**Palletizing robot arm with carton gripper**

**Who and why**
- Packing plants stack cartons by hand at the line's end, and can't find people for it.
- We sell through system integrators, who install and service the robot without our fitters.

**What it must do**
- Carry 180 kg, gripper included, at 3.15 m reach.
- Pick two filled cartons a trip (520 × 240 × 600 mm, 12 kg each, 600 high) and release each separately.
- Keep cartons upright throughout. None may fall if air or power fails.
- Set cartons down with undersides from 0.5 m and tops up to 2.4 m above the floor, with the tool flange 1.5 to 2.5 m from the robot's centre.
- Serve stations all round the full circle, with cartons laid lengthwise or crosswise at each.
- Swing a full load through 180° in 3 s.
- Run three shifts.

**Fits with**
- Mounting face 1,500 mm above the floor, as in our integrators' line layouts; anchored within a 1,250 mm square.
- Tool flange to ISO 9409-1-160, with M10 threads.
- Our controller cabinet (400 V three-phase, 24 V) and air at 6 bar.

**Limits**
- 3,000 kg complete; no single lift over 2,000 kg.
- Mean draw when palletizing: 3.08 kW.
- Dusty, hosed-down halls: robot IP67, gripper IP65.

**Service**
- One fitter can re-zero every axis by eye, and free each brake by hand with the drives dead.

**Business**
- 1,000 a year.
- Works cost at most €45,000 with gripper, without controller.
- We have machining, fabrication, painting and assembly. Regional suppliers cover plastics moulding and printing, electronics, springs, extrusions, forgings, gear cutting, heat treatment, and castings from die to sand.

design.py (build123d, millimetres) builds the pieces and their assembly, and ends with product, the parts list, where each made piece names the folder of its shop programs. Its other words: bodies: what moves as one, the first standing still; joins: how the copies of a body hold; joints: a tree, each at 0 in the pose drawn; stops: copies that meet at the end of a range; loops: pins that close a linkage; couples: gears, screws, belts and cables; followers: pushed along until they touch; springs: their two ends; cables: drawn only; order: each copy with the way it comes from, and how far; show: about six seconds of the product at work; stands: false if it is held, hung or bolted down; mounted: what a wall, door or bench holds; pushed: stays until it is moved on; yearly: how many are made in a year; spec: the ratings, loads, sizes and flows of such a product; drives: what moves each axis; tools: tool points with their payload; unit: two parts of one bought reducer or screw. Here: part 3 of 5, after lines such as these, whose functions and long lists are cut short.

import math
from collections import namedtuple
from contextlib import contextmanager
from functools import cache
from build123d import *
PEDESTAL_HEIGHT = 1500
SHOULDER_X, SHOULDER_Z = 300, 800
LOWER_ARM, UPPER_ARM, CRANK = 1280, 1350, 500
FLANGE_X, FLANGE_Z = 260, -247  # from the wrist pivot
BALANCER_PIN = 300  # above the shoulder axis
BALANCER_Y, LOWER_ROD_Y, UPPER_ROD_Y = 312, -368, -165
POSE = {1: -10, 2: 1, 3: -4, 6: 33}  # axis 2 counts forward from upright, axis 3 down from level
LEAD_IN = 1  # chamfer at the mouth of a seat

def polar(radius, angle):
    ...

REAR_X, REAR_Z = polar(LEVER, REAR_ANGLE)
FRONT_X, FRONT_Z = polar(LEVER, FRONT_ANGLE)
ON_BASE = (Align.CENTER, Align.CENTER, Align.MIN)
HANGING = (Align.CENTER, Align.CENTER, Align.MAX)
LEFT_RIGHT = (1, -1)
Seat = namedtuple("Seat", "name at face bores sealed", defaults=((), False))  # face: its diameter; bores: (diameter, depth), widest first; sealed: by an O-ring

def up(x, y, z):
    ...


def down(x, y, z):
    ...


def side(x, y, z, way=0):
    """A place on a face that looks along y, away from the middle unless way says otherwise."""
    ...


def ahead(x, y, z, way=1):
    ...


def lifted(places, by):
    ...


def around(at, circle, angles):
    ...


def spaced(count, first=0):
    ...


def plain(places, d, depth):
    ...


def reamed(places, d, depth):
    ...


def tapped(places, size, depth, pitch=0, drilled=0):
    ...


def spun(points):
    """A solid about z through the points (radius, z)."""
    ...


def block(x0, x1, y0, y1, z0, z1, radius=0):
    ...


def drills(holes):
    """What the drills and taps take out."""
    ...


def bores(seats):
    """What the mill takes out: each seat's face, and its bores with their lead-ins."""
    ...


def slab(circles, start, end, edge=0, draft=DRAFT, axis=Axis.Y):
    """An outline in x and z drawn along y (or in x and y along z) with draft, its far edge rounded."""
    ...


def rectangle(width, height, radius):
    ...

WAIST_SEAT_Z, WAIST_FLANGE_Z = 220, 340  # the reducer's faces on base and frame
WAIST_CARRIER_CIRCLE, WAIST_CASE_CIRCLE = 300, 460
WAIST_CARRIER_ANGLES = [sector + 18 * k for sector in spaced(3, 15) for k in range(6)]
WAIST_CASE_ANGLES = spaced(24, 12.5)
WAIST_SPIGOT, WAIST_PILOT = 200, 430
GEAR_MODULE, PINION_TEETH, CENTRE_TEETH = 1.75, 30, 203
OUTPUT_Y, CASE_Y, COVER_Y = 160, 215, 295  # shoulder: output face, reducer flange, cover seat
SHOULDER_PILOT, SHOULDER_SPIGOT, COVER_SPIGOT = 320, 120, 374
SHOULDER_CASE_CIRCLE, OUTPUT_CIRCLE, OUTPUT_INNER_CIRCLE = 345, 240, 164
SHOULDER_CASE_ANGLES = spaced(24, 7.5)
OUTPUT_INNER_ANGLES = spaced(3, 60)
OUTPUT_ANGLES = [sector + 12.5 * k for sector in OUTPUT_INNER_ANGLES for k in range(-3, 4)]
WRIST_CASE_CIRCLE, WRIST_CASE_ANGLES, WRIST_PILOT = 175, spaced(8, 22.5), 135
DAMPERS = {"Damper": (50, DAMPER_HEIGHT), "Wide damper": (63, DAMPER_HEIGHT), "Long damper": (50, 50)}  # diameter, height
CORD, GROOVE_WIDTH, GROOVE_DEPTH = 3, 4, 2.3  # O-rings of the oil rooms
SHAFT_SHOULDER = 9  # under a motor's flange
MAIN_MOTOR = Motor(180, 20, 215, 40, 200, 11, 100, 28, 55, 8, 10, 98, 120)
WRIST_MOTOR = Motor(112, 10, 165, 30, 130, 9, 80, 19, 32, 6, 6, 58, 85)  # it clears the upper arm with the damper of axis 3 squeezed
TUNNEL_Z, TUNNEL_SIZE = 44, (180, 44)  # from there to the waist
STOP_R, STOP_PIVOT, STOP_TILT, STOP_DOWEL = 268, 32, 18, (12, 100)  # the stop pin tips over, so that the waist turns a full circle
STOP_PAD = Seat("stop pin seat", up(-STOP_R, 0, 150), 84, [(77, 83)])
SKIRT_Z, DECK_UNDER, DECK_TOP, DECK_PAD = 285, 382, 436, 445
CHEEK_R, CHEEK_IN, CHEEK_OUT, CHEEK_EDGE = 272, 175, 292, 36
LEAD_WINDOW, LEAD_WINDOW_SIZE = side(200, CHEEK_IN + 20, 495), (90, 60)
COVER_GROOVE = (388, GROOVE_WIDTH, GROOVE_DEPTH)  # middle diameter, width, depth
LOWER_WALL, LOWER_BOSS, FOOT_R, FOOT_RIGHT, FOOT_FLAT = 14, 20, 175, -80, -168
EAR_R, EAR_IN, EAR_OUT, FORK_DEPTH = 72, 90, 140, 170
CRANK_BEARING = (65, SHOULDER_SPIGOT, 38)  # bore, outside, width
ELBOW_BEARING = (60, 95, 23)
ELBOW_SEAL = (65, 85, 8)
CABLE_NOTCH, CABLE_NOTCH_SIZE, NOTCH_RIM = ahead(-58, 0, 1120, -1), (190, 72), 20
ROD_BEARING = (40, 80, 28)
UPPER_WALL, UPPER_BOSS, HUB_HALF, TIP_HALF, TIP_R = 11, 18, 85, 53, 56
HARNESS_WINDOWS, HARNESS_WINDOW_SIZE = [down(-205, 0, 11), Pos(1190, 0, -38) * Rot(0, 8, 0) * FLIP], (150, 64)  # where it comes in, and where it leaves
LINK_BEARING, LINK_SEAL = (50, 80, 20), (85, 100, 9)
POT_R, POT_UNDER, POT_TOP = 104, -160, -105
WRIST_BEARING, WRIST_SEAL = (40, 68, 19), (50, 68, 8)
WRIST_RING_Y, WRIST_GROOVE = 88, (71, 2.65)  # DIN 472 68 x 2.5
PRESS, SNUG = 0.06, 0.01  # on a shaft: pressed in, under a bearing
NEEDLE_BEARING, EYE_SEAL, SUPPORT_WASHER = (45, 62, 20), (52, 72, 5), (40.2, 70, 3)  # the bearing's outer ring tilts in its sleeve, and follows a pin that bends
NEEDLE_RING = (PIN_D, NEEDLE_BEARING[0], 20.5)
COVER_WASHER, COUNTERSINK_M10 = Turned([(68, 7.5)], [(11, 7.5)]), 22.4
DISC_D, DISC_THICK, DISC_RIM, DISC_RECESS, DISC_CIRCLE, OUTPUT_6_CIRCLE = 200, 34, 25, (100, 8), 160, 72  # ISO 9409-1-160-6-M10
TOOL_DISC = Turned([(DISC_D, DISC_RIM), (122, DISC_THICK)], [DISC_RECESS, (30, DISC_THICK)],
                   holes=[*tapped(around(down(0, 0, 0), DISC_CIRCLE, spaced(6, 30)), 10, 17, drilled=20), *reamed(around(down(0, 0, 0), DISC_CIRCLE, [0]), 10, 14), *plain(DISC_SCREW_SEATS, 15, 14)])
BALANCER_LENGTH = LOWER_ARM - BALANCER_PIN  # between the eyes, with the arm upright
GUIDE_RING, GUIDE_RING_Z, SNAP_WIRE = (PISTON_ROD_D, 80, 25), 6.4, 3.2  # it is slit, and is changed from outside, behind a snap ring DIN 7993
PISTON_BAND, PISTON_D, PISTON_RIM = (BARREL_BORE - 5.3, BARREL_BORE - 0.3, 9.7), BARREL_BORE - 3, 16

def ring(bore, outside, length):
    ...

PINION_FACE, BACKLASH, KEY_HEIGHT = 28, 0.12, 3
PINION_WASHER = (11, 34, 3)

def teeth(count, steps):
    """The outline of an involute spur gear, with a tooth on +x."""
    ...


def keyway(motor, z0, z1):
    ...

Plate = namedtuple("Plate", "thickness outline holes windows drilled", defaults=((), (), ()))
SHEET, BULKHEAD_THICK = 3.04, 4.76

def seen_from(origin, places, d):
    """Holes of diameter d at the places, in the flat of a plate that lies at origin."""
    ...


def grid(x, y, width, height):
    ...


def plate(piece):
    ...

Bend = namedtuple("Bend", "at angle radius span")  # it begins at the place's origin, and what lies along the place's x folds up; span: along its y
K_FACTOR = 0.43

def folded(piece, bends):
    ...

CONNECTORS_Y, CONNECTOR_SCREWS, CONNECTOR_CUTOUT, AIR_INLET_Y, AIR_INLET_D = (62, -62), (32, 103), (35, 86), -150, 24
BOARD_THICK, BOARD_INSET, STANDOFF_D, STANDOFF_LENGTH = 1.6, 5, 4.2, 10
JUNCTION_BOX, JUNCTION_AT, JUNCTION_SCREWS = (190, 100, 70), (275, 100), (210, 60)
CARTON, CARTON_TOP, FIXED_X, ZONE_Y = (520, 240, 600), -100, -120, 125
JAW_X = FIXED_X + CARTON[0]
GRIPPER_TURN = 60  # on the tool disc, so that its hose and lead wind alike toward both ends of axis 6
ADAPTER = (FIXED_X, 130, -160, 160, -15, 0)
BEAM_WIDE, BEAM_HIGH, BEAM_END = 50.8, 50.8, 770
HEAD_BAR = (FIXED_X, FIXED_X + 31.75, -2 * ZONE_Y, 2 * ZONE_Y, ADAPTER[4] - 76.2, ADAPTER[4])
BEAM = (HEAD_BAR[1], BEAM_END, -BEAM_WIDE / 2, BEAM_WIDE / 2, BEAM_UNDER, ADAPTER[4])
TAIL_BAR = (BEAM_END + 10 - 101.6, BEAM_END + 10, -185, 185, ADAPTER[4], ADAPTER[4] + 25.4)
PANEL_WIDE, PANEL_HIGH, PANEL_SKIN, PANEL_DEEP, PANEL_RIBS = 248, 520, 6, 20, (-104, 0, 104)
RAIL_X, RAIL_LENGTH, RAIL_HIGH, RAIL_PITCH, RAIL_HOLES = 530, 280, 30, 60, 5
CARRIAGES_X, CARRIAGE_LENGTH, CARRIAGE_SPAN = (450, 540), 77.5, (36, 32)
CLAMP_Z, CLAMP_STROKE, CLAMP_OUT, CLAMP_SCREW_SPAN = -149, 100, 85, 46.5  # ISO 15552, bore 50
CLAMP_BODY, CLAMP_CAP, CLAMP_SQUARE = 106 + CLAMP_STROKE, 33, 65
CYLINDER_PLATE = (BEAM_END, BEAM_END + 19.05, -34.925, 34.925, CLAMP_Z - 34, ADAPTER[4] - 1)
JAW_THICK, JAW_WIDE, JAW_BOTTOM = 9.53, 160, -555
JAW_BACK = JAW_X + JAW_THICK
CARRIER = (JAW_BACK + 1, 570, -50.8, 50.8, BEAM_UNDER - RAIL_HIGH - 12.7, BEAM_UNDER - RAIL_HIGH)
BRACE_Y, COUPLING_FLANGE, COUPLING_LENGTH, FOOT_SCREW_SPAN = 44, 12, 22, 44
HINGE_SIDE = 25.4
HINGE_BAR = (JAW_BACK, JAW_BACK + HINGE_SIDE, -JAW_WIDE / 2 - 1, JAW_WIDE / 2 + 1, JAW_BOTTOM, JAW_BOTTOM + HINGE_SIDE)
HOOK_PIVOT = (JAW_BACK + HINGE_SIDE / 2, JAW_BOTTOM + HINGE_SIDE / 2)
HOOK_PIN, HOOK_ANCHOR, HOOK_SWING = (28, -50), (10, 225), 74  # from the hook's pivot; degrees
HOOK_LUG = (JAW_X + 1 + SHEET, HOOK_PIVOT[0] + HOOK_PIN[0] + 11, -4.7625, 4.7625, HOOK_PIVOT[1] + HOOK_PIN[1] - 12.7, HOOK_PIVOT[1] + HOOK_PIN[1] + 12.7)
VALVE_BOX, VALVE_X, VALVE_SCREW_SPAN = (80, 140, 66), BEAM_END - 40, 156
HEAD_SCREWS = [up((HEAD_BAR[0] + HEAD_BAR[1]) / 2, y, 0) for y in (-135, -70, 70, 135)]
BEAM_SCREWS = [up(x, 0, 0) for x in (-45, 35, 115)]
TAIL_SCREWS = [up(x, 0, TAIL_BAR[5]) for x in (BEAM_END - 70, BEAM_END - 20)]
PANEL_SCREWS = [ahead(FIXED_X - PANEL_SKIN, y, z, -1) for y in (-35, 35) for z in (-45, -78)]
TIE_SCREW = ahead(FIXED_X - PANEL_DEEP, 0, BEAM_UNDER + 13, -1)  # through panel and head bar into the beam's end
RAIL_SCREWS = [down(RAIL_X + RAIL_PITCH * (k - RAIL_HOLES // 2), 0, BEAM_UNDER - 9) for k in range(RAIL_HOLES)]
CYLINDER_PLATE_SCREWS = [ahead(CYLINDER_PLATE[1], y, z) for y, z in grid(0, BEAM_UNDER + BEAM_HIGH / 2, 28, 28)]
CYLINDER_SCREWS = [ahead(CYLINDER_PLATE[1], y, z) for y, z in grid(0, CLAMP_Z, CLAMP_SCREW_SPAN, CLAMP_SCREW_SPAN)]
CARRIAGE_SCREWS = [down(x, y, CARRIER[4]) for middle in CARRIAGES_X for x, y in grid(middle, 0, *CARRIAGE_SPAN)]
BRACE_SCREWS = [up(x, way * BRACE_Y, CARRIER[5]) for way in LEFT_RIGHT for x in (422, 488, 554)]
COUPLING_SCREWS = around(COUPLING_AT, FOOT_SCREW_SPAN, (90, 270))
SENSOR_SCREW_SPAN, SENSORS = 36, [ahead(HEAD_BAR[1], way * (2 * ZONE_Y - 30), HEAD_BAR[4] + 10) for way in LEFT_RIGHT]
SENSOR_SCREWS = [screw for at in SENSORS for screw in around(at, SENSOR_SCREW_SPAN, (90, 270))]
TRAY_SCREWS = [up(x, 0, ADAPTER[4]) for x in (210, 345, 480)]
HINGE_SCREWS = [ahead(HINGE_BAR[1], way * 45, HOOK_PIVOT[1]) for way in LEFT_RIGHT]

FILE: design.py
HOOK_PIVOTS = [side(HOOK_PIVOT[0], way * HINGE_BAR[3], HOOK_PIVOT[1]) for way in LEFT_RIGHT]
ANCHOR_AT = ahead(JAW_BACK, 0, HOOK_PIVOT[1] + HOOK_ANCHOR[1])
ANCHOR_SCREWS = around(ANCHOR_AT, FOOT_SCREW_SPAN, (90, 270))
VALVE_SCREWS = around(up(VALVE_X, 0, TAIL_BAR[5]), VALVE_SCREW_SPAN, (90, 270))

ADAPTER_SEAT = Seat("centring ring seat", up(0, 0, 0), 110, [(DISC_RECESS[0], 5)])
ADAPTER_HOLES = [*plain(around(up(0, 0, 0), DISC_CIRCLE, spaced(6, 30)) + HEAD_SCREWS + [Pos(0, way * ZONE_Y) * at for at in BEAM_SCREWS for way in LEFT_RIGHT], 11, 16),
                 *reamed(around(up(0, 0, 0), DISC_CIRCLE, [-GRIPPER_TURN]), 10, 17), *plain([up(0, 0, -ADAPTER_SEAT.bores[0][1])], 22, 11)]  # the last is the way to the wrist's drain plug
Bar = namedtuple("Bar", "box holes")  # a length of flat bar, drilled
GRIPPER_BEAM = Bar(BEAM, [*tapped(lifted(BEAM_SCREWS, ADAPTER[4]) + lifted(TAIL_SCREWS, TAIL_BAR[4] - TAIL_BAR[5]), 10, 19), *tapped(lifted([TIE_SCREW], FIXED_X - PANEL_DEEP - BEAM[0]), 10, 22),
                          *tapped(lifted(RAIL_SCREWS, -9), 5, 13), *tapped([*TRAY_SCREWS, *lifted(CYLINDER_PLATE_SCREWS, BEAM_END - CYLINDER_PLATE[1])], 8, 19)])
GRIPPER_HEAD = Bar(HEAD_BAR, [*tapped(lifted(HEAD_SCREWS, ADAPTER[4]), 10, 19), *tapped([Pos(0, way * ZONE_Y) * at for at in lifted(PANEL_SCREWS, -PANEL_SKIN) for way in LEFT_RIGHT], 8, 17),
                              *plain(lifted([Pos(0, way * ZONE_Y) * TIE_SCREW for way in LEFT_RIGHT], -PANEL_DEEP), 11, 34), *tapped(SENSOR_SCREWS, 4, 8)])
GRIPPER_TAIL = Bar(TAIL_BAR, [*plain([Pos(0, way * ZONE_Y) * at for at in TAIL_SCREWS for way in LEFT_RIGHT], 11, 28), *tapped(VALVE_SCREWS, 6, 12)])
CYLINDER_MOUNT = Bar(CYLINDER_PLATE, plain(CYLINDER_PLATE_SCREWS + CYLINDER_SCREWS, 9, 22))
HOOK_HINGE = Bar(HINGE_BAR, [*plain(HINGE_SCREWS, 9, 28), *tapped(HOOK_PIVOTS, 8, 16)])
HOOK_LEVER = Bar(HOOK_LUG, plain([side(HOOK_PIVOT[0] + HOOK_PIN[0], HOOK_LUG[3], HOOK_PIVOT[1] + HOOK_PIN[1])], 10.2, 12))
JAW_CARRIER = Bar(CARRIER, plain(CARRIAGE_SCREWS + BRACE_SCREWS, 5.5, 15))
TRAY_LENGTH = 458  # it closes the gap between the beams, so that no line can drop to the jaws
TRAY_AT = up(ADAPTER[1] + 2 + TRAY_LENGTH / 2, 0, ADAPTER[4])
CABLE_TRAY = Plate(1.9, rectangle(TRAY_LENGTH, 2 * ZONE_Y + BEAM_WIDE, 6), seen_from(TRAY_AT, [Pos(0, way * ZONE_Y) * at for at in TRAY_SCREWS for way in LEFT_RIGHT], 9))
JAW_AT = ahead(JAW_X, 0, (CARTON_TOP + JAW_BOTTOM) / 2)
JAW_PLATE = Plate(JAW_THICK, rectangle(CARTON_TOP - JAW_BOTTOM, JAW_WIDE, 6), drilled=[
    hole for places, size in ((HINGE_SCREWS, 8), (COUPLING_SCREWS + ANCHOR_SCREWS, 6)) for hole in tapped([up(x, y, JAW_THICK) for x, y, _ in seen_from(JAW_AT, places, size)], size, 13)])
# Two braces are welded to the jaw's back and screwed under the carrier: x runs back from the jaw, y down from the carrier.
BRACES_AT = [side(JAW_BACK, way * BRACE_Y - JAW_THICK / 2, CARRIER[4], 1) for way in LEFT_RIGHT]
JAW_BRACE = Plate(JAW_THICK, [(0, 0, 0), (158, 0, 0), (158, 24, 0), (85, 165, -40), (14, 410, 0), (0, 410, 0)],
                  drilled=tapped([BRACES_AT[0].inverse() * at for at in lifted(BRACE_SCREWS[:3], CARRIER[4] - CARRIER[5])], 5, 15))
HOOK_RADIUS, HOOK_EAR_R, HOOK_BUSH = 4, 11, (10, 12, 4)  # the bush has a flange 1 thick, between ear and hinge bar
HOOK_HALF, HOOK_DROP = HINGE_BAR[3] + 1.4 - HOOK_RADIUS, HOOK_PIVOT[1] - CARTON_TOP + CARTON[2] - HOOK_RADIUS + 0.5
HOOK_BENDS = [Bend(Pos(0, HOOK_HALF) * Rot(0, 0, 90), 90, HOOK_RADIUS, (-60, -24)), Bend(Pos(0, -HOOK_HALF) * Rot(0, 0, -90), 90, HOOK_RADIUS, (24, 60)),
              Bend(Pos(HOOK_DROP, 0), -90, HOOK_RADIUS, (4 - HOOK_HALF, HOOK_HALF - 4))]
HOOK_EAR_ROOT = HOOK_HALF + math.pi / 2 * (HOOK_RADIUS + K_FACTOR * SHEET)
HOOK_EAR_Y = HOOK_EAR_ROOT + HOOK_PIVOT[0] - JAW_X - 1 - SHEET - HOOK_RADIUS
HOOK_SIDE = [(HOOK_DROP + 32, HOOK_HALF - 10, 6), (60, HOOK_HALF - 4, 0), (60, HOOK_EAR_Y + HOOK_EAR_R, 0), (0, HOOK_EAR_Y, HOOK_EAR_R), (24, HOOK_EAR_Y - HOOK_EAR_R, 0)]
HOOK = Plate(SHEET, [*HOOK_SIDE, *((x, -y, r) for x, y, r in HOOK_SIDE[::-1])], [(0, way * HOOK_EAR_Y, HOOK_BUSH[1]) for way in LEFT_RIGHT])
PANEL_HOLES = [*plain(PANEL_SCREWS, 9, 8), *plain([TIE_SCREW], 11, PANEL_DEEP + 2)]
PANEL_SECTION = [(FIXED_X, -PANEL_WIDE / 2), (FIXED_X, PANEL_WIDE / 2), (FIXED_X - PANEL_SKIN, PANEL_WIDE / 2),
                 *((FIXED_X - deep, rib + y) for rib in PANEL_RIBS[::-1] for deep, y in ((PANEL_SKIN, 16), (PANEL_DEEP, 8), (PANEL_DEEP, -8), (PANEL_SKIN, -16))), (FIXED_X - PANEL_SKIN, -PANEL_WIDE / 2)]


def bar(piece):
    with BuildPart() as part:
        add(block(*piece.box))
        add(drills(piece.holes), mode=Mode.SUBTRACT)
    return part.part


def make_adapter_plate():
    with BuildPart() as adapter:
        add(bar(Bar(ADAPTER, ADAPTER_HOLES)))
        add(bores([ADAPTER_SEAT]), mode=Mode.SUBTRACT)
    return adapter.part


def make_gripper_beam():
    return bar(GRIPPER_BEAM)


def make_cable_tray():
    return plate(CABLE_TRAY)


def make_head_bar():
    return bar(GRIPPER_HEAD)


def make_tail_bar():
    return bar(GRIPPER_TAIL)


def make_cylinder_mount():
    return bar(CYLINDER_MOUNT)


def make_hinge_bar():
    return bar(HOOK_HINGE)


def make_hook_lug():
    return bar(HOOK_LEVER)


def make_jaw_carrier():
    return bar(JAW_CARRIER)


def make_jaw_brace():
    return plate(JAW_BRACE)


def make_jaw_plate():
    return plate(JAW_PLATE)


def make_carton_hook():
    return folded(HOOK, HOOK_BENDS)


def make_fixed_jaw_panel():
    with BuildPart() as panel:
        with BuildSketch(Plane.XY.offset(ADAPTER[4])):
            Polygon(*PANEL_SECTION, align=None)
        extrude(amount=-PANEL_HIGH)
        add(drills(PANEL_HOLES), mode=Mode.SUBTRACT)
    return panel.part


def make_carton():
    with BuildPart() as carton:
        Box(*CARTON, align=(Align.MIN, Align.CENTER, Align.MAX))
        fillet(carton.edges(), 4)
    return carton.part


# ---------------------------------------------------------------- bought: servomotors, flange on z = 0 and shaft along -z
def face_groove(bore):
    return ring(bore + CORD - GROOVE_WIDTH, bore + CORD + GROOVE_WIDTH, GROOVE_DEPTH)


def motor_housing(motor):
    half, corner, room = motor.square / 2, motor.circle / 2, motor.square / 2 - 14
    with BuildPart() as housing:
        with BuildSketch():
            Rectangle(motor.square, motor.square)
            Rectangle(2 * corner + 2.6 * motor.hole, 2 * corner + 2.6 * motor.hole, rotation=45, mode=Mode.INTERSECT)
        extrude(amount=motor.flange)
        with BuildSketch(Plane.XY.offset(motor.flange)):
            Rectangle(motor.square - 6, motor.square - 6)
            with PolarLocations(corner + 1.5 * motor.hole, 4, 45):
                Circle(2.7 * motor.hole, mode=Mode.SUBTRACT)
        extrude(amount=motor.length - motor.flange)
        Cylinder(motor.pilot / 2 - 0.02, 5, align=HANGING)
        with Locations((0, 0, motor.flange)):
            Cylinder(room, motor.length, align=ON_BASE, mode=Mode.SUBTRACT)
        Cylinder(motor.shaft / 2 + 3.05, motor.length, mode=Mode.SUBTRACT)
        with PolarLocations(corner, 4, 45):
            Cylinder(motor.hole / 2, half, mode=Mode.SUBTRACT)
        add(face_groove(motor.pilot + 10), mode=Mode.SUBTRACT)
    return housing.part


def motor_stator(motor):
    outside, bore, z0 = motor.square / 2 - 14, motor.rotor / 2 + 0.8, motor.flange + 18
    z1 = z0 + motor.stack
    return revolved([(bore, z0), (bore + 3, z0), (bore + 3, z0 - 14), (outside - 3, z0 - 14), (outside - 3, z0), (outside, z0),
                     (outside, z1), (outside - 3, z1), (outside - 3, z1 + 14), (bore + 3, z1 + 14), (bore + 3, z1), (bore, z1)])


def centre_hole(motor):
    """The shaft end's thread, DIN 332."""
    return tapped([down(0, 0, -motor.shaft_length)], motor.tap, 2.5 * motor.tap)


def motor_rotor(motor):
    shaft, journal, z0, end = motor.shaft / 2, motor.shaft / 2 + 3, motor.flange + 18, motor.length + 22
    with BuildPart() as rotor:
        add(spun([(0, -motor.shaft_length), (shaft - 1, -motor.shaft_length), (shaft, 1 - motor.shaft_length), (shaft, -SHAFT_SHOULDER), (journal, -SHAFT_SHOULDER), (journal, motor.flange + 0.1), (journal + 5, motor.flange + 0.1), (journal + 5, z0),
                  (motor.rotor / 2, z0), (motor.rotor / 2, z0 + motor.stack), (journal + 5, z0 + motor.stack), (journal + 5, motor.length - 36.1), (journal, motor.length - 36.1), (journal, end), (0, end)]))
        add(block(0, shaft + KEY_HEIGHT, -motor.key / 2, motor.key / 2, 2 - motor.shaft_length, -12))
        add(drills(centre_hole(motor)), mode=Mode.SUBTRACT)
    return rotor.part


def motor_brake(motor):
    bore, outside, top = motor.shaft / 2 + 3.05, motor.square / 2 - 14, motor.length
    return revolved([(bore, top - 36), (outside - 6, top - 36), (outside - 6, top - 30), (outside - 12, top - 30), (outside - 12, top - 24), (outside, top - 24), (outside, top), (bore, top)])


def motor_resolver(motor):
    bore = motor.shaft / 2 + 3.4
    return revolved([(bore, motor.length), (bore + 16, motor.length), (bore + 16, motor.length + 20), (bore, motor.length + 20)])


POWER_SOCKET, SIGNAL_SOCKET, SOCKET_THREAD, PLUG_REACH = 23, 12, 8, 30  # keyed circular connectors M23 and M12
MOTOR_SOCKETS = (POWER_SOCKET, SIGNAL_SOCKET, SIGNAL_SOCKET)


def motor_sockets(motor):
    """The mouths of the sockets for power, resolver and brake."""
    return [ahead(motor.square / 2 + 10, y, motor.length + motor.cap / 2 - 2) for y in (17, -6, -24)]


def sockets(places, sizes, length):
    return [at * Pos(0, 0, -length) * Solid.make_cylinder(d / 2, length) for at, d in zip(places, sizes)]


def make_plug(d):
    r = d / 2
    return revolved([(0, 0), (r, 0), (r, -SOCKET_THREAD), (r + 1.5, -SOCKET_THREAD), (r + 1.5, 6), (r + 0.5, 7), (r + 0.5, PLUG_REACH - 8), (r - 1, PLUG_REACH), (0, PLUG_REACH)])


def motor_cap(motor):
    flats = min(motor.square, motor.circle - 2 * motor.hole)
    with BuildPart() as cap:
        with BuildSketch(Plane.XY.offset(motor.length)) as outline:
            Rectangle(motor.square, motor.square)
            Rectangle(flats, flats, rotation=45, mode=Mode.INTERSECT)
            fillet(outline.vertices(), motor.square / 4)
        extrude(amount=motor.cap)
        fillet(cap.edges().group_by(Axis.Z)[-1], 6)
        with Locations((0, 0, motor.length + motor.cap)):
            Cylinder(motor.square / 4.5, 2)
        add(sockets(motor_sockets(motor), MOTOR_SOCKETS, 24))
        with Locations((0, 0, motor.length)):
            Cylinder(motor.square / 2 - 9, motor.cap - 5, align=ON_BASE, mode=Mode.SUBTRACT)
    return cap.part


def revolved(points):
    with BuildPart() as part:
        add(spun(points))
    return part.part


def make_main_motor_housing():
    return motor_housing(MAIN_MOTOR)


def make_main_motor_stator():
    return motor_stator(MAIN_MOTOR)


def make_main_motor_rotor():
    return motor_rotor(MAIN_MOTOR)


def make_main_motor_brake():
    return motor_brake(MAIN_MOTOR)


def make_main_motor_resolver():
    return motor_resolver(MAIN_MOTOR)


def make_main_motor_cap():
    return motor_cap(MAIN_MOTOR)


def make_wrist_motor_housing():
    return motor_housing(WRIST_MOTOR)


def make_wrist_motor_stator():
    return motor_stator(WRIST_MOTOR)


def make_wrist_motor_rotor():
    return motor_rotor(WRIST_MOTOR)


def make_wrist_motor_brake():
    return motor_brake(WRIST_MOTOR)


def make_wrist_motor_resolver():
    return motor_resolver(WRIST_MOTOR)


def make_wrist_motor_cap():
    return motor_cap(WRIST_MOTOR)


# ---------------------------------------------------------------- bought: cycloidal reducers, output face on z = 0 and input along +z
# carrier: diameter and length; case: (diameter, z at which it ends) from z = start
Reducer = namedtuple("Reducer", "carrier start case circle angles hole planets")
WAIST_REDUCER = Reducer((370, 130), 6, [(428, 70), (490, WAIST_FLANGE_Z - WAIST_SEAT_Z), (WAIST_PILOT - 0.06, 130)], WAIST_CASE_CIRCLE, WAIST_CASE_ANGLES, 13, (132, 100))
SHOULDER_REDUCER = Reducer((280, 112), 6, [(SHOULDER_PILOT - 0.06, CASE_Y - OUTPUT_Y), (370, 93), (322, 112)], SHOULDER_CASE_CIRCLE, SHOULDER_CASE_ANGLES, 13, (70, 94))
WRIST_REDUCER = Reducer((112, 66), 1, [(160, 29), (190, POT_UNDER - FLANGE_Z - DISC_THICK), (WRIST_PILOT - 0.04, 57), (131.6, 60), (WRIST_PILOT - 0.04, 66)], WRIST_CASE_CIRCLE, WRIST_CASE_ANGLES, 9, (37, 42))
OUTPUT_SCREW_Z, OUTPUT_INNER_SCREW_Z = 29, 33
WAIST_GROOVE_Z, SHOULDER_GROOVE_Z = 126, 40  # in the cases' pilots
OUTPUT_RINGS = (130, 258)  # inside and outside the output screws
CABLE_TUBE, CENTRE_GEAR_Z = (90, 110), (156, 180)
SHOULDER_PINION, WRIST_PINION = (44, 56), (30, 40)  # diameter and length


def races(reducer, gap):
    """The line along which case and carrier meet: the two angular contact bearings, and the pin ring between them."""
    r, length = reducer.carrier[0] / 2 + gap, reducer.carrier[1]
    deep = round(reducer.carrier[0] / 36)
    return [(r, 14 + gap), (r - deep, 14 + deep + gap), (r - deep, length - 10 - deep - gap), (r, length - 10 - gap), (r, length)]


def reducer_case(reducer, pilot=0, groove_z=0):
    outside, z = [], reducer.start
    for d, end in reducer.case:
        outside += [(d / 2, z), (d / 2, z := end)]
    (r0, z0), *middle, (r1, z1) = outside
    outside = [(r0 - LEAD_IN, z0), (r0, z0 + LEAD_IN), *middle, (r1, z1 - LEAD_IN), (r1 - LEAD_IN, z1)]
    with BuildPart() as case:
        add(spun([*outside, *races(reducer, 0.05)[::-1], (reducer.carrier[0] / 2 + 0.05, reducer.start)]))
        with Locations(*around(up(0, 0, reducer.case[0][1]), reducer.circle, reducer.angles)):
            Cylinder(reducer.hole / 2, reducer.case[1][1] - reducer.case[0][1], align=ON_BASE, mode=Mode.SUBTRACT)
        if pilot:
            add(Pos(0, 0, groove_z - GROOVE_WIDTH / 2) * ring(pilot - 2 * GROOVE_DEPTH, pilot + 2, GROOVE_WIDTH), mode=Mode.SUBTRACT)
    return case.part


def reducer_carrier(reducer, spigot, bore):
    (d, length), (orbit, planet) = reducer.carrier, reducer.planets
    with BuildPart() as carrier:
        add(spun([(0, -6), (spigot / 2 - 1, -6), (spigot / 2 - 0.05, -5), (spigot / 2 - 0.05, 0), (d / 2, 0), *races(reducer, 0), (bore / 2, length), (bore / 2, 24), (0, 24)]))
        with Locations((0, 0, length)), PolarLocations(orbit, 3):
            Cylinder(planet / 5, 3, align=ON_BASE)  # crankshafts and their planet gears
            with Locations((0, 0, 2)):
                Cylinder(planet / 2, round(planet / 10) + 1, align=ON_BASE)
    return carrier.part


def input_pinion(motor, d, length):
    with BuildPart() as pinion:
        with Locations((0, 0, -SHAFT_SHOULDER)):
            Cylinder(d / 2, length, align=HANGING)
        Cylinder(motor.shaft / 2 + 0.01, motor.shaft_length + 1, align=HANGING, mode=Mode.SUBTRACT)
        Hole(0.55 * motor.tap)
        add(keyway(motor, -motor.shaft_length, 0), mode=Mode.SUBTRACT)
    return pinion.part


def make_waist_reducer_case():
    return reducer_case(WAIST_REDUCER, WAIST_PILOT, WAIST_GROOVE_Z)


WAIST_DRAIN, WRIST_DRAIN = down(0, -72, -6), down(0, 0, -6)  # under the lowest oil, in the carriers' spigots
WAIST_CARRIER_HOLES = [*tapped(around(down(0, 0, 0), WAIST_CARRIER_CIRCLE, [-a for a in WAIST_CARRIER_ANGLES]), 16, 26),
                       *tapped([WAIST_DRAIN], 12, 15, 1.5, WAIST_REDUCER.carrier[1] + 6)]
WRIST_CARRIER_HOLES = [*tapped(around(down(0, 0, 0), OUTPUT_6_CIRCLE, spaced(6)), 14, 18), *tapped([WRIST_DRAIN], 12, 15, 1.5, 32)]


def make_waist_reducer_carrier():
    with BuildPart() as carrier:
        add(reducer_carrier(WAIST_REDUCER, WAIST_SPIGOT, CABLE_TUBE[0]))
        Cylinder(CABLE_TUBE[1] / 2, DECK_PAD - WAIST_SEAT_Z - 1, align=ON_BASE)
        with Locations((0, 0, CENTRE_GEAR_Z[1] + 0.1)):
            Cylinder(CABLE_TUBE[1] / 2 + 3, 3, align=ON_BASE)
        Hole(CABLE_TUBE[0] / 2)
        add(drills(WAIST_CARRIER_HOLES), mode=Mode.SUBTRACT)
    return carrier.part


def make_waist_reducer_centre_gear():
    (z0, z1), (orbit, planet) = CENTRE_GEAR_Z, WAIST_REDUCER.planets
    with BuildPart() as gear:
        extrude(Pos(0, 0, z0) * teeth(CENTRE_TEETH, 1), amount=z1 - z0)
        with Locations((0, 0, z0)):
            Cylinder(orbit - planet / 2 - 1, z0 - WAIST_REDUCER.carrier[1] - 0.1, align=HANGING)
        Hole(CABLE_TUBE[1] / 2 + 0.04)
    return gear.part


def make_shoulder_reducer_case():
    return reducer_case(SHOULDER_REDUCER, SHOULDER_PILOT, SHOULDER_GROOVE_Z)


def make_shoulder_reducer_carrier():
    length = SHOULDER_REDUCER.carrier[1]
    with BuildPart() as carrier:
        add(reducer_carrier(SHOULDER_REDUCER, SHOULDER_SPIGOT, SHOULDER_PINION[0] + 3))
        for circle, angles, hole, head, seat in ((OUTPUT_CIRCLE, OUTPUT_ANGLES, 13, 21, OUTPUT_SCREW_Z), (OUTPUT_INNER_CIRCLE, OUTPUT_INNER_ANGLES, 17, 27, OUTPUT_INNER_SCREW_Z)):
            cutter = spun([(0, -1), (hole / 2, -1), (hole / 2, seat), (head / 2, seat), (head / 2, length + 1), (0, length + 1)])
            add([at * cutter for at in around(Pos(), circle, angles)], mode=Mode.SUBTRACT)
        add([face_groove(bore) for bore in OUTPUT_RINGS], mode=Mode.SUBTRACT)
    return carrier.part


def make_shoulder_reducer_pinion():
    return input_pinion(MAIN_MOTOR, *SHOULDER_PINION)


def make_wrist_reducer_case():
    return reducer_case(WRIST_REDUCER)


def make_wrist_reducer_carrier():
    with BuildPart() as carrier:
        add(reducer_carrier(WRIST_REDUCER, TOOL_DISC.inside[1][0], WRIST_PINION[0] + 3))
        add(drills(WRIST_CARRIER_HOLES), mode=Mode.SUBTRACT)
    return carrier.part


def make_wrist_reducer_pinion():
    return input_pinion(WRIST_MOTOR, *WRIST_PINION)


# ---------------------------------------------------------------- bought: bearings, with the rollers on the inner ring
def taper_cup(bore, outside, width):
    """Its back lies on z = 0."""
    r, section = outside / 2, (outside - bore) / 2
    return revolved([(r - 0.4 * section, 0), (r - 1, 0), (r, 1), (r, 0.77 * width), (r - 0.15 * section, 0.77 * width)])


def taper_cone(bore, outside, width):
    """Its back lies on z = width."""
    r, section = bore / 2, (outside - bore) / 2

    def race(z):
        return outside / 2 - section * (0.4 - 0.25 * z / 0.77) - 0.03, z * width

    return revolved([(r, 0.5), (r + 0.25 * section, 0.5), (r + 0.25 * section, 0.16 * width), race(0.1), race(0.74), (r + 0.45 * section, 0.82 * width), (r + 0.45 * section, width), (r + 1, width), (r, width - 1)])


def spherical_ring(bore, outside, width, outer):
    seat, race = (outside if outer else bore) / 2, outside / 2 - 0.3 * (outside - bore) / 2 - (0 if outer else 0.04)
    with BuildPart() as part:
        with BuildSketch(Plane.XZ):
            with BuildLine():
                ThreePointArc((race, 0), (math.hypot(race, width / 2), width / 2), (race, width))
                if outer:
                    Polyline((race, width), (seat - 1, width), (seat, width - 1), (seat, 1), (seat - 1, 0), (race, 0))
                else:
                    Polyline((race, width), (seat + 1, width), (seat, width - 1), (seat, 1), (seat + 1, 0), (race, 0))
            make_face()
            if not outer:
                with Locations((seat + 6, 0), (seat + 6, width)):
                    Rectangle(outside, 4, align=(Align.MIN, Align.CENTER), mode=Mode.SUBTRACT)
        revolve(axis=Axis.Z)
    return part.part


def make_elbow_bearing_cup():
    return taper_cup(*ELBOW_BEARING)


def make_elbow_bearing_cone():
    return taper_cone(*ELBOW_BEARING)


def make_link_bearing_cup():
    return taper_cup(*LINK_BEARING)


def make_link_bearing_cone():
    return taper_cone(*LINK_BEARING)


def make_wrist_bearing_cup():
    return taper_cup(*WRIST_BEARING)


def make_wrist_bearing_cone():
    return taper_cone(*WRIST_BEARING)


def make_crank_bearing_outer_ring():
    return spherical_ring(*CRANK_BEARING, outer=True)


def make_crank_bearing_inner_ring():
    return spherical_ring(*CRANK_BEARING, outer=False)


def make_rod_bearing_outer_ring():
    return spherical_ring(*ROD_BEARING, outer=True)


def make_rod_bearing_inner_ring():
    return spherical_ring(*ROD_BEARING, outer=False)


def needle_ball(radius):
    return Pos(0, 0, NEEDLE_RING[2] / 2) * Solid.make_sphere(radius)


def needle_blank():
    bore, outside, width = NEEDLE_BEARING
    return Pos(0, 0, (NEEDLE_RING[2] - width) / 2) * ring(bore + 0.06, outside, width)


def make_needle_bearing_sleeve():
    with BuildPart() as sleeve:
        add(needle_blank())
        add(needle_ball(NEEDLE_BEARING[1] / 2 - 1.98), mode=Mode.SUBTRACT)
    return sleeve.part


def make_needle_bearing_outer_ring():
    with BuildPart() as outer:
        add(needle_blank())
        add(needle_ball(NEEDLE_BEARING[1] / 2 - 2), mode=Mode.INTERSECT)
    return outer.part


def make_needle_bearing_inner_ring():
    return ring(*NEEDLE_RING)


# ---------------------------------------------------------------- bought: seals, nuts and small parts
TUBE_SEAL, ELBOW_OUTER_SEAL = (CABLE_TUBE[1], 130, 12), (75, ELBOW_BEARING[1], 8)
KM8, KM10, KM12 = (40, 58, 9), (50, 70, 11), (60, 80, 11)
LINK_CAP, WRIST_CAP = (LINK_BEARING[1], 10), (WRIST_BEARING[1], 8)
HARNESS_CLAMP = (44, 78)  # bore; from its middle to the stud's tip
CLAMP_WIDTH, CLAMP_EAR, CLAMP_SLIT, STUD_OUT = 20, 8, 3, 11
PINCH_SCREW = side(0, -CLAMP_EAR, HARNESS_CLAMP[0] / 2 + 11)
PINCH_THREAD = tapped([PINCH_SCREW * Pos(0, 0, -CLAMP_EAR - CLAMP_SLIT / 2)], 5, CLAMP_EAR - CLAMP_SLIT / 2)
# The lines that run through the arms: how far each lies under and left of the bundle's middle, and its diameter.
BUNDLE = {"power": (-9, -9, 10), "resolver": (-9, 9, 8), "brake": (-16, 1, 5), "tool": (9, -10, 10), "air": (8, 8, 16)}
TOOL_LINE_D, TWIN_CLAMP, TWIN_SPAN, TWIN_COVER = 16, (30, 53, 26), 29, 3  # DIN 3015-3


def lip_seal(bore, outside, width):
    r, rim = bore / 2, outside / 2
    return revolved([(rim, 0), (rim, width), (r + 1.5, width), (r, 0.45 * width), (r, 0.2 * width), (r + 2.5, 0.2 * width), (r + 3.5, width - 2), (rim - 2.5, width - 2), (rim - 2.5, 0)])


def end_cap(d, width):
    return revolved([(0, width), (0, width - 2.5), (d / 2 - 3, width - 2.5), (d / 2 - 3, 0), (d / 2, 0), (d / 2, width)])


def o_ring(bore, cord):
    with BuildPart() as part:
        Torus((bore + cord) / 2, cord / 2)
    return part.part


def lock_nut(bore, outside, width):
    with BuildPart() as nut:
        add(spun([(bore / 2, 0), (outside / 2 - 4, 0), (outside / 2, 2.5), (outside / 2, width), (bore / 2, width)]))
        with PolarLocations(outside / 2, 4):
            Box(5, 6, 3 * width, mode=Mode.SUBTRACT)
    return nut.part


def make_waist_seal():
    return lip_seal(*TUBE_SEAL)


def make_elbow_inner_seal():
    return lip_seal(*ELBOW_SEAL)


def make_elbow_outer_seal():
    return lip_seal(*ELBOW_OUTER_SEAL)


def make_link_seal():
    return lip_seal(*LINK_SEAL)


def make_wrist_seal():
    return lip_seal(*WRIST_SEAL)


def make_eye_seal():
    return lip_seal(EYE_SEAL[0] - 1.2, *EYE_SEAL[1:])  # stretched over its collar


def make_link_cap():
    return end_cap(*LINK_CAP)


def make_wrist_cap():
    return end_cap(*WRIST_CAP)


def make_o_ring(bore):
    return o_ring(bore, CORD)


def make_cover_o_ring():
    return o_ring(COVER_GROOVE[0] - CORD, CORD)


def make_wrist_o_ring():
    return o_ring(131, 2)


def make_lock_nut_km8():
    return lock_nut(*KM8)


def make_lock_nut_km10():
    return lock_nut(*KM10)


def make_lock_nut_km12():
    return lock_nut(*KM12)


def make_pinion_washer():
    return ring(*PINION_WASHER)


def make_support_washer():
    return ring(*SUPPORT_WASHER)


def slit_ring(bore, outside, length):
    with BuildPart() as part:
        add(ring(bore + 0.08, outside, length))
        add(block(0, outside, -1, 1, 0, length), mode=Mode.SUBTRACT)
    return part.part


def make_guide_ring():
    return slit_ring(*GUIDE_RING)


def make_piston_band():
    return slit_ring(*PISTON_BAND)


def make_guide_snap_ring():
    with BuildPart() as clip:
        Torus(GUIDE_RING[1] / 2, SNAP_WIRE / 2, major_angle=335, align=None)
    return clip.part


def make_hook_bush():
    bore, outside, length = HOOK_BUSH
    return revolved([(bore / 2 + 0.04, -1), (9, -1), (9, 0), (outside / 2, 0), (outside / 2, length - 1), (bore / 2 + 0.04, length - 1)])


def make_wrist_circlip():
    with BuildPart() as clip:
        add(ring(61, WRIST_GROOVE[0], 2.5))
        add(block(0, 40, -7, 7, -1, 4), mode=Mode.SUBTRACT)
    return clip.part


SOCKET_HEADS = {3: (5.5, 2.5), 4: (7, 3), 5: (8.5, 4), 6: (10, 5), 8: (13, 6), 10: (16, 8), 12: (18, 10), 14: (21, 12), 16: (24, 14), 20: (30, 17)}  # diameter, key


def socket_head(size, length, head, height, key, edge):
    with BuildPart() as screw:
        add(spun([(0, -length), (size / 2 - 0.5, -length), (size / 2, 0.5 - length), (size / 2, 0), (head / 2, 0), (head / 2, height - edge), (head / 2 - edge, height), (0, height)]))
        with BuildSketch(Plane.XY.offset(height)):
            RegularPolygon(key / 2, 6, major_radius=False)
        extrude(amount=-0.6 * key, mode=Mode.SUBTRACT)
    return screw.part


def make_cap_screw(size, length):
    return socket_head(size, length, SOCKET_HEADS[size][0], size, SOCKET_HEADS[size][1], size / 10)


def make_button_screw(length=12):
    return socket_head(6, length, 10.5, 3.3, 4, 2.4)


def make_tray_screw():
    return socket_head(8, 16, 14, 4.4, 5, 3.2)


def make_countersunk_screw():
    head = COUNTERSINK_M10 / 2
    with BuildPart() as screw:
        add(spun([(0, 0), (head, 0), (5, 5 - head), (5, -25), (0, -25)]))
        add(Pos(0, 0, -4.4) * hexagon(6, 5), mode=Mode.SUBTRACT)
    return screw.part


def make_set_screw():
    with BuildPart() as screw:
        add(spun([(0, -20), (4.4, -20), (5, -19.4), (5, 0), (0, 0)]))
        add(Pos(0, 0, -6) * hexagon(5, 6), mode=Mode.SUBTRACT)
    return screw.part


def make_oil_plug():
    return socket_head(20, 14, 25, 4, 10, 0.5)


def make_wrist_oil_plug():
    return socket_head(12, 12, 17, 3, 6, 0.5)


def make_shoulder_screw():
    with BuildPart() as screw:
        add(Pos(0, 0, 5) * socket_head(8, 18, 16, 7, 5, 0.7))
        Cylinder(HOOK_BUSH[0] / 2, 5, align=ON_BASE)
    return screw.part


def hexagon(flats, height, bore=0):
    with BuildPart() as part:
        with BuildSketch():
            RegularPolygon(flats / 2, 6, major_radius=False)
            if bore:
                Circle(bore / 2, mode=Mode.SUBTRACT)
        extrude(amount=height)
    return part.part


def make_base_bolt():
    with BuildPart() as bolt:
        add(hexagon(36, 15))
        Cylinder(12, 100, align=HANGING)
    return bolt.part


def make_clamp_nut():
    return hexagon(13, 4, 8)


def make_clamp_lock_nut():
    with BuildPart() as nut:
        add(hexagon(13, 6.8, 8))
        add(ring(8, 12, 9.2))
    return nut.part


def make_rod_nut():
    return hexagon(24, 8, 16)


WASHERS = {6: (6.4, 12, 1.6), 8: (8.4, 13, 1.5), 10: (10.5, 20, 2), 12: (13, 19, 1.5), 16: (17, 30, 3), 24: (25, 44, 4)}
SERRATED_WASHER = (6.4, 11, 0.7)


def make_washer(size):
    return ring(*WASHERS[size])


def make_serrated_washer():
    return ring(*SERRATED_WASHER)


def make_damper(piece):
    d, height = DAMPERS[piece]
    return revolved([(0, 3), (d / 2, 3), (d / 2 - 1, height - 3), (d / 2 - 4, height), (0, height)])


def make_damper_stud(piece):
    r = DAMPERS[piece][0] / 2
    return revolved([(0, -13), (4, -13), (4, 0), (r, 0), (r, 3), (0, 3)])


def make_dowel(d, length):
    return revolved([(0, 0), (d / 2 - 1, 0), (d / 2, 1), (d / 2, length - 1), (d / 2 - 1, length), (0, length)])


def make_harness_clamp():
    bore, reach = HARNESS_CLAMP
    with BuildPart() as clamp:
        Cylinder(4, reach, align=HANGING)
        Cylinder(bore / 2 + 3, CLAMP_WIDTH, rotation=(0, 90, 0))
        Box(CLAMP_WIDTH, 2 * CLAMP_EAR, PINCH_SCREW.position.Z + 7, align=ON_BASE)
        Cylinder(bore / 2, CLAMP_WIDTH, rotation=(0, 90, 0), mode=Mode.SUBTRACT)
        Box(CLAMP_WIDTH, CLAMP_SLIT, reach, align=ON_BASE, mode=Mode.SUBTRACT)
        add(drills(plain([PINCH_SCREW], 5.5, CLAMP_EAR - 1) + PINCH_THREAD), mode=Mode.SUBTRACT)
    return clamp.part


def make_clamp_insert(lines):
    """Each line is laid into its hole through a slit, and the clamp squeezes the rubber round them all."""
    bore = HARNESS_CLAMP[0]
    with BuildPart() as insert:
        with BuildSketch(Plane.YZ):
            Circle(bore / 2 + 0.4)
            for under, left, d in lines:
                with Locations(Pos(-under, -left) * Rot(0, 0, math.degrees(math.atan2(-left, -under)))):
                    Circle(d / 2, mode=Mode.SUBTRACT)
                    Rectangle(bore, 0.4, align=(Align.MIN, Align.CENTER), mode=Mode.SUBTRACT)
        extrude(amount=CLAMP_WIDTH / 2, both=True)
    return insert.part

def make_twin_clamp():
    with BuildPart() as clamp:
        with BuildSketch(Plane.YZ):
            Rectangle(*TWIN_CLAMP[1:], align=(Align.CENTER, Align.MIN))
            with Locations((0, TWIN_CLAMP[2] / 2)), PolarLocations(TWIN_SPAN / 2, 2):
                Circle(TOOL_LINE_D / 2, mode=Mode.SUBTRACT)
                Rectangle(TWIN_SPAN, 0.7, align=(Align.MIN, Align.CENTER), mode=Mode.SUBTRACT)
        extrude(amount=TWIN_CLAMP[0] / 2, both=True)
        Hole(4.5)
    return clamp.part


def make_twin_clamp_cover():
    with BuildPart() as cover:
        with BuildSketch(Plane.XY.offset(TWIN_CLAMP[2])):
            RectangleRounded(*TWIN_CLAMP[:2], 3)
            Circle(4.5, mode=Mode.SUBTRACT)
        extrude(amount=TWIN_COVER)
    return cover.part


def make_cable_tie():
    with BuildPart() as tie:
        with BuildSketch():
            SlotCenterToCenter(TOOL_LINE_D, TOOL_LINE_D + 3.4)
            with Locations((0, TOOL_LINE_D / 2 + 4)):
                Rectangle(8, 6)
            SlotCenterToCenter(TOOL_LINE_D, TOOL_LINE_D + 0.4, mode=Mode.SUBTRACT)
        extrude(amount=3.8, both=True)
    return tie.part


def edge_guard(length, width, depth):
    with BuildPart() as guard:
        for rim, height in ((6, 3), (0.4, -depth)):
            with BuildSketch():
                SlotOverall(length + 2 * rim, width + 2 * rim)
                SlotOverall(length - 8, width - 8, mode=Mode.SUBTRACT)
            extrude(amount=height)
        fillet(guard.edges().group_by(Axis.Z)[-1], 2.5)
    return guard.part


def make_window_guard():
    return edge_guard(*HARNESS_WINDOW_SIZE, UPPER_WALL + 4)


def make_notch_guard():
    with BuildPart() as guard:
        add(edge_guard(*CABLE_NOTCH_SIZE, 2 * LOWER_WALL + 2))
        split(bisect_by=Plane.YZ.offset(LOWER_ARM - FORK_DEPTH - CABLE_NOTCH.position.Z), keep=Keep.BOTTOM)
    return guard.part


# ---------------------------------------------------------------- bought: electrics and air
def lugged_box(size, lugs, holes, hole, thickness):
    """A box on z = 0 with a mounting flange."""
    with BuildPart() as box:
        Box(*size, align=ON_BASE)
        fillet(box.edges().filter_by(Axis.Z) + box.edges().group_by(Axis.Z)[-1], 3)
        Box(*lugs, thickness, align=ON_BASE)
        with Locations(*holes):
            Cylinder(hole / 2, thickness, align=ON_BASE, mode=Mode.SUBTRACT)
    return box.part


def make_connector():
    with BuildPart() as socket:
        add(lugged_box((43, 93, 29), (45, 115), grid(0, 0, *CONNECTOR_SCREWS), 4.5, 4))
        Box(CONNECTOR_CUTOUT[0] - 3, CONNECTOR_CUTOUT[1] - 6, 16, align=HANGING)
    return socket.part


def make_connector_hood():
    with BuildPart() as hood:
        add(block(-21.5, 21.5, -46.5, 46.5, 29, 95, 5))
        with Locations((0, 0, 95)):
            Cylinder(17, 22, align=ON_BASE)
    return hood.part


def make_earth_lug():
    with BuildPart() as lug:
        add(ring(6.4, 12, 1))
        add(block(4, 22, -3, 3, 0, 1))
        add(block(11, 22, -3, 3, 0, 6))
    return lug.part


def make_air_inlet():
    with BuildPart() as fitting:
        add(hexagon(30, 22))
        Cylinder(AIR_INLET_D / 2, 26, align=HANGING)
        Hole(6.25)
    return fitting.part


def make_bulkhead_nut():
    return hexagon(30, 6, AIR_INLET_D)


def make_drain_outlet():
    with BuildPart() as fitting:
        add(make_air_inlet())
        add(Pos(0, 0, 22) * hexagon(22, 10))
    return fitting.part


def make_breather():
    with BuildPart() as breather:  # a sintered disc closes its bore
        add(hexagon(17, 7))
        Cylinder(6, 11, align=HANGING)
        Cylinder(3.5, 11, align=HANGING, mode=Mode.SUBTRACT)
    return breather.part


def make_drain_nipple():
    with BuildPart() as nipple:
        add(hexagon(17, 7))
        add(spun([(0, -12), (6, -12), (6, 0), (4.5, 7), (4.5, 30), (0, 30)]))
        Hole(3)
    return nipple.part


GROMMET_SQUEEZE = 1.5  # on each side, in a window that is left as cast
# y and diameter of the lines in the tunnel: four motor leads, signal, brake and tool leads, air hose and drain hose.
TUNNEL_LANES = [(68, 14), (48, 14), (28, 14), (10, 10), (-6, 10), (-20, 8), (-34, 10), (-53, 16), (-74, 14)]


def make_tunnel_grommet():
    with BuildPart() as grommet:
        with BuildSketch():
            SlotOverall(*(size + 2 * GROMMET_SQUEEZE for size in TUNNEL_SIZE))
            for y, d in TUNNEL_LANES:
                with Locations((y, 0)):
                    Circle(d / 2, mode=Mode.SUBTRACT)
        extrude(amount=-30)
    return grommet.part


# x and z at which the leads pass the grommet; each brake lead lies above its resolver lead.
RESOLVER_LANES, BRAKE_LANE = {1: (176, 502), 2: (192, 510), 3: (206, 478), 6: (222, 502)}, 7
BUS_LANE, SUPPLY_LANE = (185, 482), (227, 486)


def make_lead_grommet():
    length, width = LEAD_WINDOW_SIZE
    leads = [(*BUS_LANE, 10), (*SUPPLY_LANE, 8), *((x, z + above, d) for x, z in RESOLVER_LANES.values() for above, d in ((0, 8), (BRAKE_LANE, 5)))]
    with BuildPart() as grommet:
        for rim, height in ((6, 2), (GROMMET_SQUEEZE, -22)):
            with BuildSketch():
                SlotOverall(length + 2 * rim, width + 2 * rim)
            extrude(amount=height)
        for x, z, d in leads:
            with Locations(LEAD_WINDOW.inverse() * side(x, CHEEK_IN, z)):
                Hole(d / 2)
    return grommet.part


def make_battery_pack():
    return lugged_box((70, 36, 20), (96, 20), [(42, 0), (-42, 0)], 4.5, 2)


JUNCTION_SOCKETS = [side(55, JUNCTION_BOX[1] / 2 + 10, 35), up(-75, 0, JUNCTION_BOX[2] + 10)]
VALVE_SOCKET = ahead(-VALVE_BOX[0] / 2 - 10, -52, 46, -1)


def make_junction_box():
    with BuildPart() as box:
        add(lugged_box(JUNCTION_BOX, (JUNCTION_SCREWS[0] + 14, JUNCTION_SCREWS[1] + 16), grid(0, 0, *JUNCTION_SCREWS), 4.5, 2))
        add(sockets(JUNCTION_SOCKETS, [POWER_SOCKET] * 2, 12))
    return box.part


def make_valve_terminal():
    with BuildPart() as box:
        add(lugged_box(VALVE_BOX, (40, VALVE_SCREW_SPAN + 16), [(0, way * VALVE_SCREW_SPAN / 2) for way in LEFT_RIGHT], 6.6, 3))
        add(sockets([VALVE_SOCKET], [POWER_SOCKET], 12))
    return box.part


def make_carton_sensor():
    return lugged_box((14, 24, 32), (14, SENSOR_SCREW_SPAN + 10), [(0, way * SENSOR_SCREW_SPAN / 2) for way in LEFT_RIGHT], 4.5, 2)


Port = namedtuple("Port", "d pitch length")
G_QUARTER, G_EIGHTH, CHECK_VALVE_HEIGHT = Port(13.16, 1.337, 8), Port(9.73, 0.907, 6), 32


def make_check_valve(port):
    with BuildPart() as valve:
        Cylinder(port.d / 2, port.length, align=HANGING)
        Cylinder(port.d / 2 + 3, CHECK_VALVE_HEIGHT - 8, align=ON_BASE)
        add(Pos(0, 0, CHECK_VALVE_HEIGHT - 8) * hexagon(13, 8))
        with Locations(ahead(0, 0, CHECK_VALVE_HEIGHT / 2)):
            Cylinder(6, 22, align=ON_BASE)
    return valve.part


def make_brake_button():
    with BuildPart() as button:
        add(spun([(0, -14), (6, -14), (6, 0), (7, 0), (7, 2), (4.5, 2), (4.5, 5), (0, 5)]))
        add(block(-3, 3, -0.3, 0.3, -19, -13))
    return button.part


def make_button_nut():
    return hexagon(15, 2.5, 12)


def make_standoff():
    barrel, head = STANDOFF_D / 2, (STANDOFF_D + PRESS) / 2
    return revolved([(0, 0), (head, 0), (head, 2), (barrel, 2), (barrel, STANDOFF_LENGTH), (1.5, STANDOFF_LENGTH), (1.5, 2), (0, 2)])


def rail_section(gap):
    half = [(10 + gap, -gap), (10 + gap, 8), (7.3 + gap, 10), (7.3 + gap, 12), (10 + gap, 14), (10 + gap, 17.5 + gap)]
    return Plane.YZ * Face(Wire.make_polygon([*half, *((-y, z) for y, z in half[::-1])]))


def make_profile_rail():
    with BuildPart() as rail:
        extrude(rail_section(0), amount=RAIL_LENGTH / 2, both=True)
        with Locations((0, 0, 17.5)), GridLocations(RAIL_PITCH, 0, RAIL_HOLES, 1):
            CounterBoreHole(3, 4.75, 8.5)
    return rail.part


CARRIAGE_HOLES = tapped([up(x, y, RAIL_HIGH) for x, y in grid(0, 0, *CARRIAGE_SPAN)], 5, 8, drilled=9)
CLAMP_PORTS = [ahead(-CLAMP_SQUARE / 2, 0, z, -1) for z in (CLAMP_CAP / 2 - CLAMP_BODY, -CLAMP_CAP / 2)]  # to shut and to open
CLAMP_HOLES = [*tapped([down(x, y, -CLAMP_BODY) for x, y in grid(0, 0, CLAMP_SCREW_SPAN, CLAMP_SCREW_SPAN)], 8, 18), *tapped(CLAMP_PORTS[:1], G_QUARTER.d, G_QUARTER.length + 3, G_QUARTER.pitch)]


def make_rail_carriage():
    with BuildPart() as carriage:
        add(block(-CARRIAGE_LENGTH / 2, CARRIAGE_LENGTH / 2, -22, 22, 4.6, RAIL_HIGH, 1))
        extrude(rail_section(0.04), amount=50, both=True, mode=Mode.SUBTRACT)
        add(drills(CARRIAGE_HOLES), mode=Mode.SUBTRACT)
    return carriage.part


def make_clamp_cylinder_body():
    with BuildPart() as body:
        for z, length, square in ((0, CLAMP_CAP, CLAMP_SQUARE), (0, CLAMP_BODY, CLAMP_SQUARE - 4), (CLAMP_CAP - CLAMP_BODY, CLAMP_CAP, CLAMP_SQUARE)):
            with BuildSketch(Plane.XY.offset(z)):
                RectangleRounded(square, square, 7)
            extrude(amount=-length)
        Cylinder(20, 27, align=ON_BASE)
        add(spun([(0, 30), (10.05, 30), (10.05, -CLAMP_CAP), (25, -CLAMP_CAP), (25, CLAMP_CAP - CLAMP_BODY), (0, CLAMP_CAP - CLAMP_BODY)]), mode=Mode.SUBTRACT)
        add(drills(CLAMP_HOLES), mode=Mode.SUBTRACT)
    return body.part


def make_rod_coupling():
    with BuildPart() as coupling:  # its threaded bush floats in the flange
        Box(36, FOOT_SCREW_SPAN + 14, COUPLING_FLANGE, align=ON_BASE)
        add(hexagon(24, COUPLING_LENGTH))
        Hole(8)
        with GridLocations(0, FOOT_SCREW_SPAN, 1, 2):
            Hole(3.3)
    return coupling.part


def make_clamp_cylinder_rod():
    back, front = CLAMP_CAP - CLAMP_BODY, -CLAMP_CAP - CLAMP_STROKE
    return revolved([(0, back), (24.95, back), (24.95, front), (10, front), (10, 37), (8, 37), (8, 69), (0, 69)])


HOOK_STROKE, HOOK_BARREL, HOOK_SHUT = 60, 136, 216  # ISO 6432, bore 25: from the rear pivot to the nose, and to the clevis pin when drawn in
HOOK_PORTS = [ahead(-15, 0, z, -1) for z in (23, HOOK_BARREL - 9)]  # to shut and to open
HOOK_HOLES = tapped(HOOK_PORTS[:1], G_EIGHTH.d, G_EIGHTH.length + 2, G_EIGHTH.pitch)


def make_hook_cylinder_body():
    with BuildPart() as body:
        add(spun([(0, 14), (15, 14), (15, 32), (13.25, 32), (13.25, HOOK_BARREL - 17), (15, HOOK_BARREL - 17), (15, HOOK_BARREL), (11, HOOK_BARREL), (11, HOOK_BARREL + 22),
                  (5.05, HOOK_BARREL + 22), (5.05, 56 + HOOK_STROKE), (12.5, 56 + HOOK_STROKE), (12.5, 36), (0, 36)]))
        add(slab([(0, 0, 10), (0, 12, 10)], -7.9, 7.9, draft=0))
        Cylinder(4.05, 20, rotation=(90, 0, 0), mode=Mode.SUBTRACT)
        with Locations(*HOOK_PORTS):
            Cylinder(8, 2.5, align=HANGING)
        add(drills(HOOK_HOLES), mode=Mode.SUBTRACT)
    return body.part


def make_hook_cylinder_rod():
    with BuildPart() as rod:
        add(spun([(0, 36), (12.45, 36), (12.45, 56), (5, 56), (5, HOOK_SHUT - 30), (0, HOOK_SHUT - 30)]))
        add(block(-10, 10, -10, 10, HOOK_SHUT - 36, HOOK_SHUT + 12, 2))
        add(block(-12, 12, -5, 5, HOOK_SHUT - 21, HOOK_SHUT + 14), mode=Mode.SUBTRACT)
        with Locations((0, 0, HOOK_SHUT)):
            Cylinder(5, 26, rotation=(90, 0, 0), mode=Mode.SUBTRACT)
    return rod.part


def make_hook_cylinder_foot():
    pin = HINGE_SIDE / 2 + HOOK_ANCHOR[0]
    with BuildPart() as foot:
        add(slab([(0, pin, 9), (-12, 0, 0), (12, 0, 0)], -12, 12, draft=0))
        add(block(-20, 20, -8, 8, 4, 40), mode=Mode.SUBTRACT)
        Box(24, 58, 4, align=ON_BASE)
        with Locations((0, 0, pin)):
            Cylinder(4, 28, rotation=(90, 0, 0))
        with GridLocations(0, FOOT_SCREW_SPAN, 1, 2):
            Hole(3.3)
    return foot.part


# ---------------------------------------------------------------- where the links stand
def aimed(origin, dx, dz):
    """The place at origin, tipped about y until its z points along dx, dz."""
    return origin * Rot(0, math.degrees(math.atan2(dx, dz)), 0)


AT_BASE = Pos(0, 0, PEDESTAL_HEIGHT) * Rot(0, 0, 180)
AT_FRAME = AT_BASE * Rot(0, 0, POSE[1])
AT_SHOULDER = AT_FRAME * Pos(SHOULDER_X, 0, SHOULDER_Z)
AT_LOWER, AT_CRANK = AT_SHOULDER * Rot(0, POSE[2], 0), AT_SHOULDER * Rot(0, POSE[3], 0)
AT_LINK = AT_LOWER * Pos(0, 0, LOWER_ARM) * Rot(0, -POSE[2], 0)
AT_UPPER = AT_LINK * Rot(0, POSE[3], 0)
AT_WRIST = AT_UPPER * Pos(UPPER_ARM, 0, 0) * Rot(0, -POSE[3], 0)
AT_DISC = AT_WRIST * Pos(FLANGE_X, 0, FLANGE_Z) * Rot(0, 0, POSE[6])
AT_TOOL = AT_DISC * Rot(0, 0, GRIPPER_TURN)
AT_ROD = AT_CRANK * Pos(-CRANK, 0, 0) * Rot(0, POSE[2] - POSE[3], 0)
AT_LOWER_ROD = AT_SHOULDER * Pos(REAR_X, LOWER_ROD_Y, REAR_Z) * Rot(0, POSE[2], 0)
AT_UPPER_ROD = AT_LINK * Pos(FRONT_X, UPPER_ROD_Y, FRONT_Z) * Rot(0, 90 + POSE[3], 0)
ELBOW_Z, ELBOW_X = polar(LOWER_ARM, POSE[2])
BALANCER_OUT = math.hypot(ELBOW_X, ELBOW_Z - BALANCER_PIN) - BALANCER_LENGTH
AT_PISTON_ROD = aimed(AT_SHOULDER * Pos(0, BALANCER_Y, BALANCER_PIN), ELBOW_X, ELBOW_Z - BALANCER_PIN)
AT_BALANCER = AT_PISTON_ROD * Pos(0, 0, BALANCER_OUT)
AT_STOP_PIN = AT_BASE * STOP_PAD.at * Pos(0, 0, -STOP_PIVOT)
ALONG_Y, ALONG_X = Rot(-90, 0, 0), Rot(0, 90, 0)

# ---------------------------------------------------------------- the order of assembly, which also places every copy
PLACES, BODIES, JOINS, STEPS, BUNDLE_AT = {}, {"base": []}, [], [[]], {}


def point(at, x=0, y=0, z=0):
    return [round(v, 3) for v in (at * Pos(x, y, z)).position]


def way_of(at):
    return [round(v, 6) for v in at.z_axis.direction]


def copies(piece, body, places):
    names = []
    for at in places if isinstance(places, list) else [places]:
        PLACES.setdefault(piece, []).append(at)
        names.append(f"{piece}-{len(PLACES[piece])}")
    BODIES.setdefault(body, []).extend(names)
    return names


def step(names, way=None, travel=0):
    STEPS[-1].append({"put": names, "from": way_of(way), "travel": travel} if travel else {"put": names})


def step_along(names, origin, *moves):
    """The moves lead from the copies' place outward, along the axes of origin."""
    turn = Rot(*origin.orientation)
    STEPS[-1].append({"put": names, "path": [point(turn, *move) for move in moves]})


def join(names, others, how):
    JOINS.extend([name, other, how] for name in names for other in others)


def put(piece, body, places, travel=0, way=None, **joined):
    """One step: copies of a piece come in along their own z, or along that of way, and are joined to other copies."""
    names = copies(piece, body, places)
    step(names, PLACES[piece][-1] if way is None else way, travel)
    for how, others in joined.items():
        join(names, others, how)
    return names
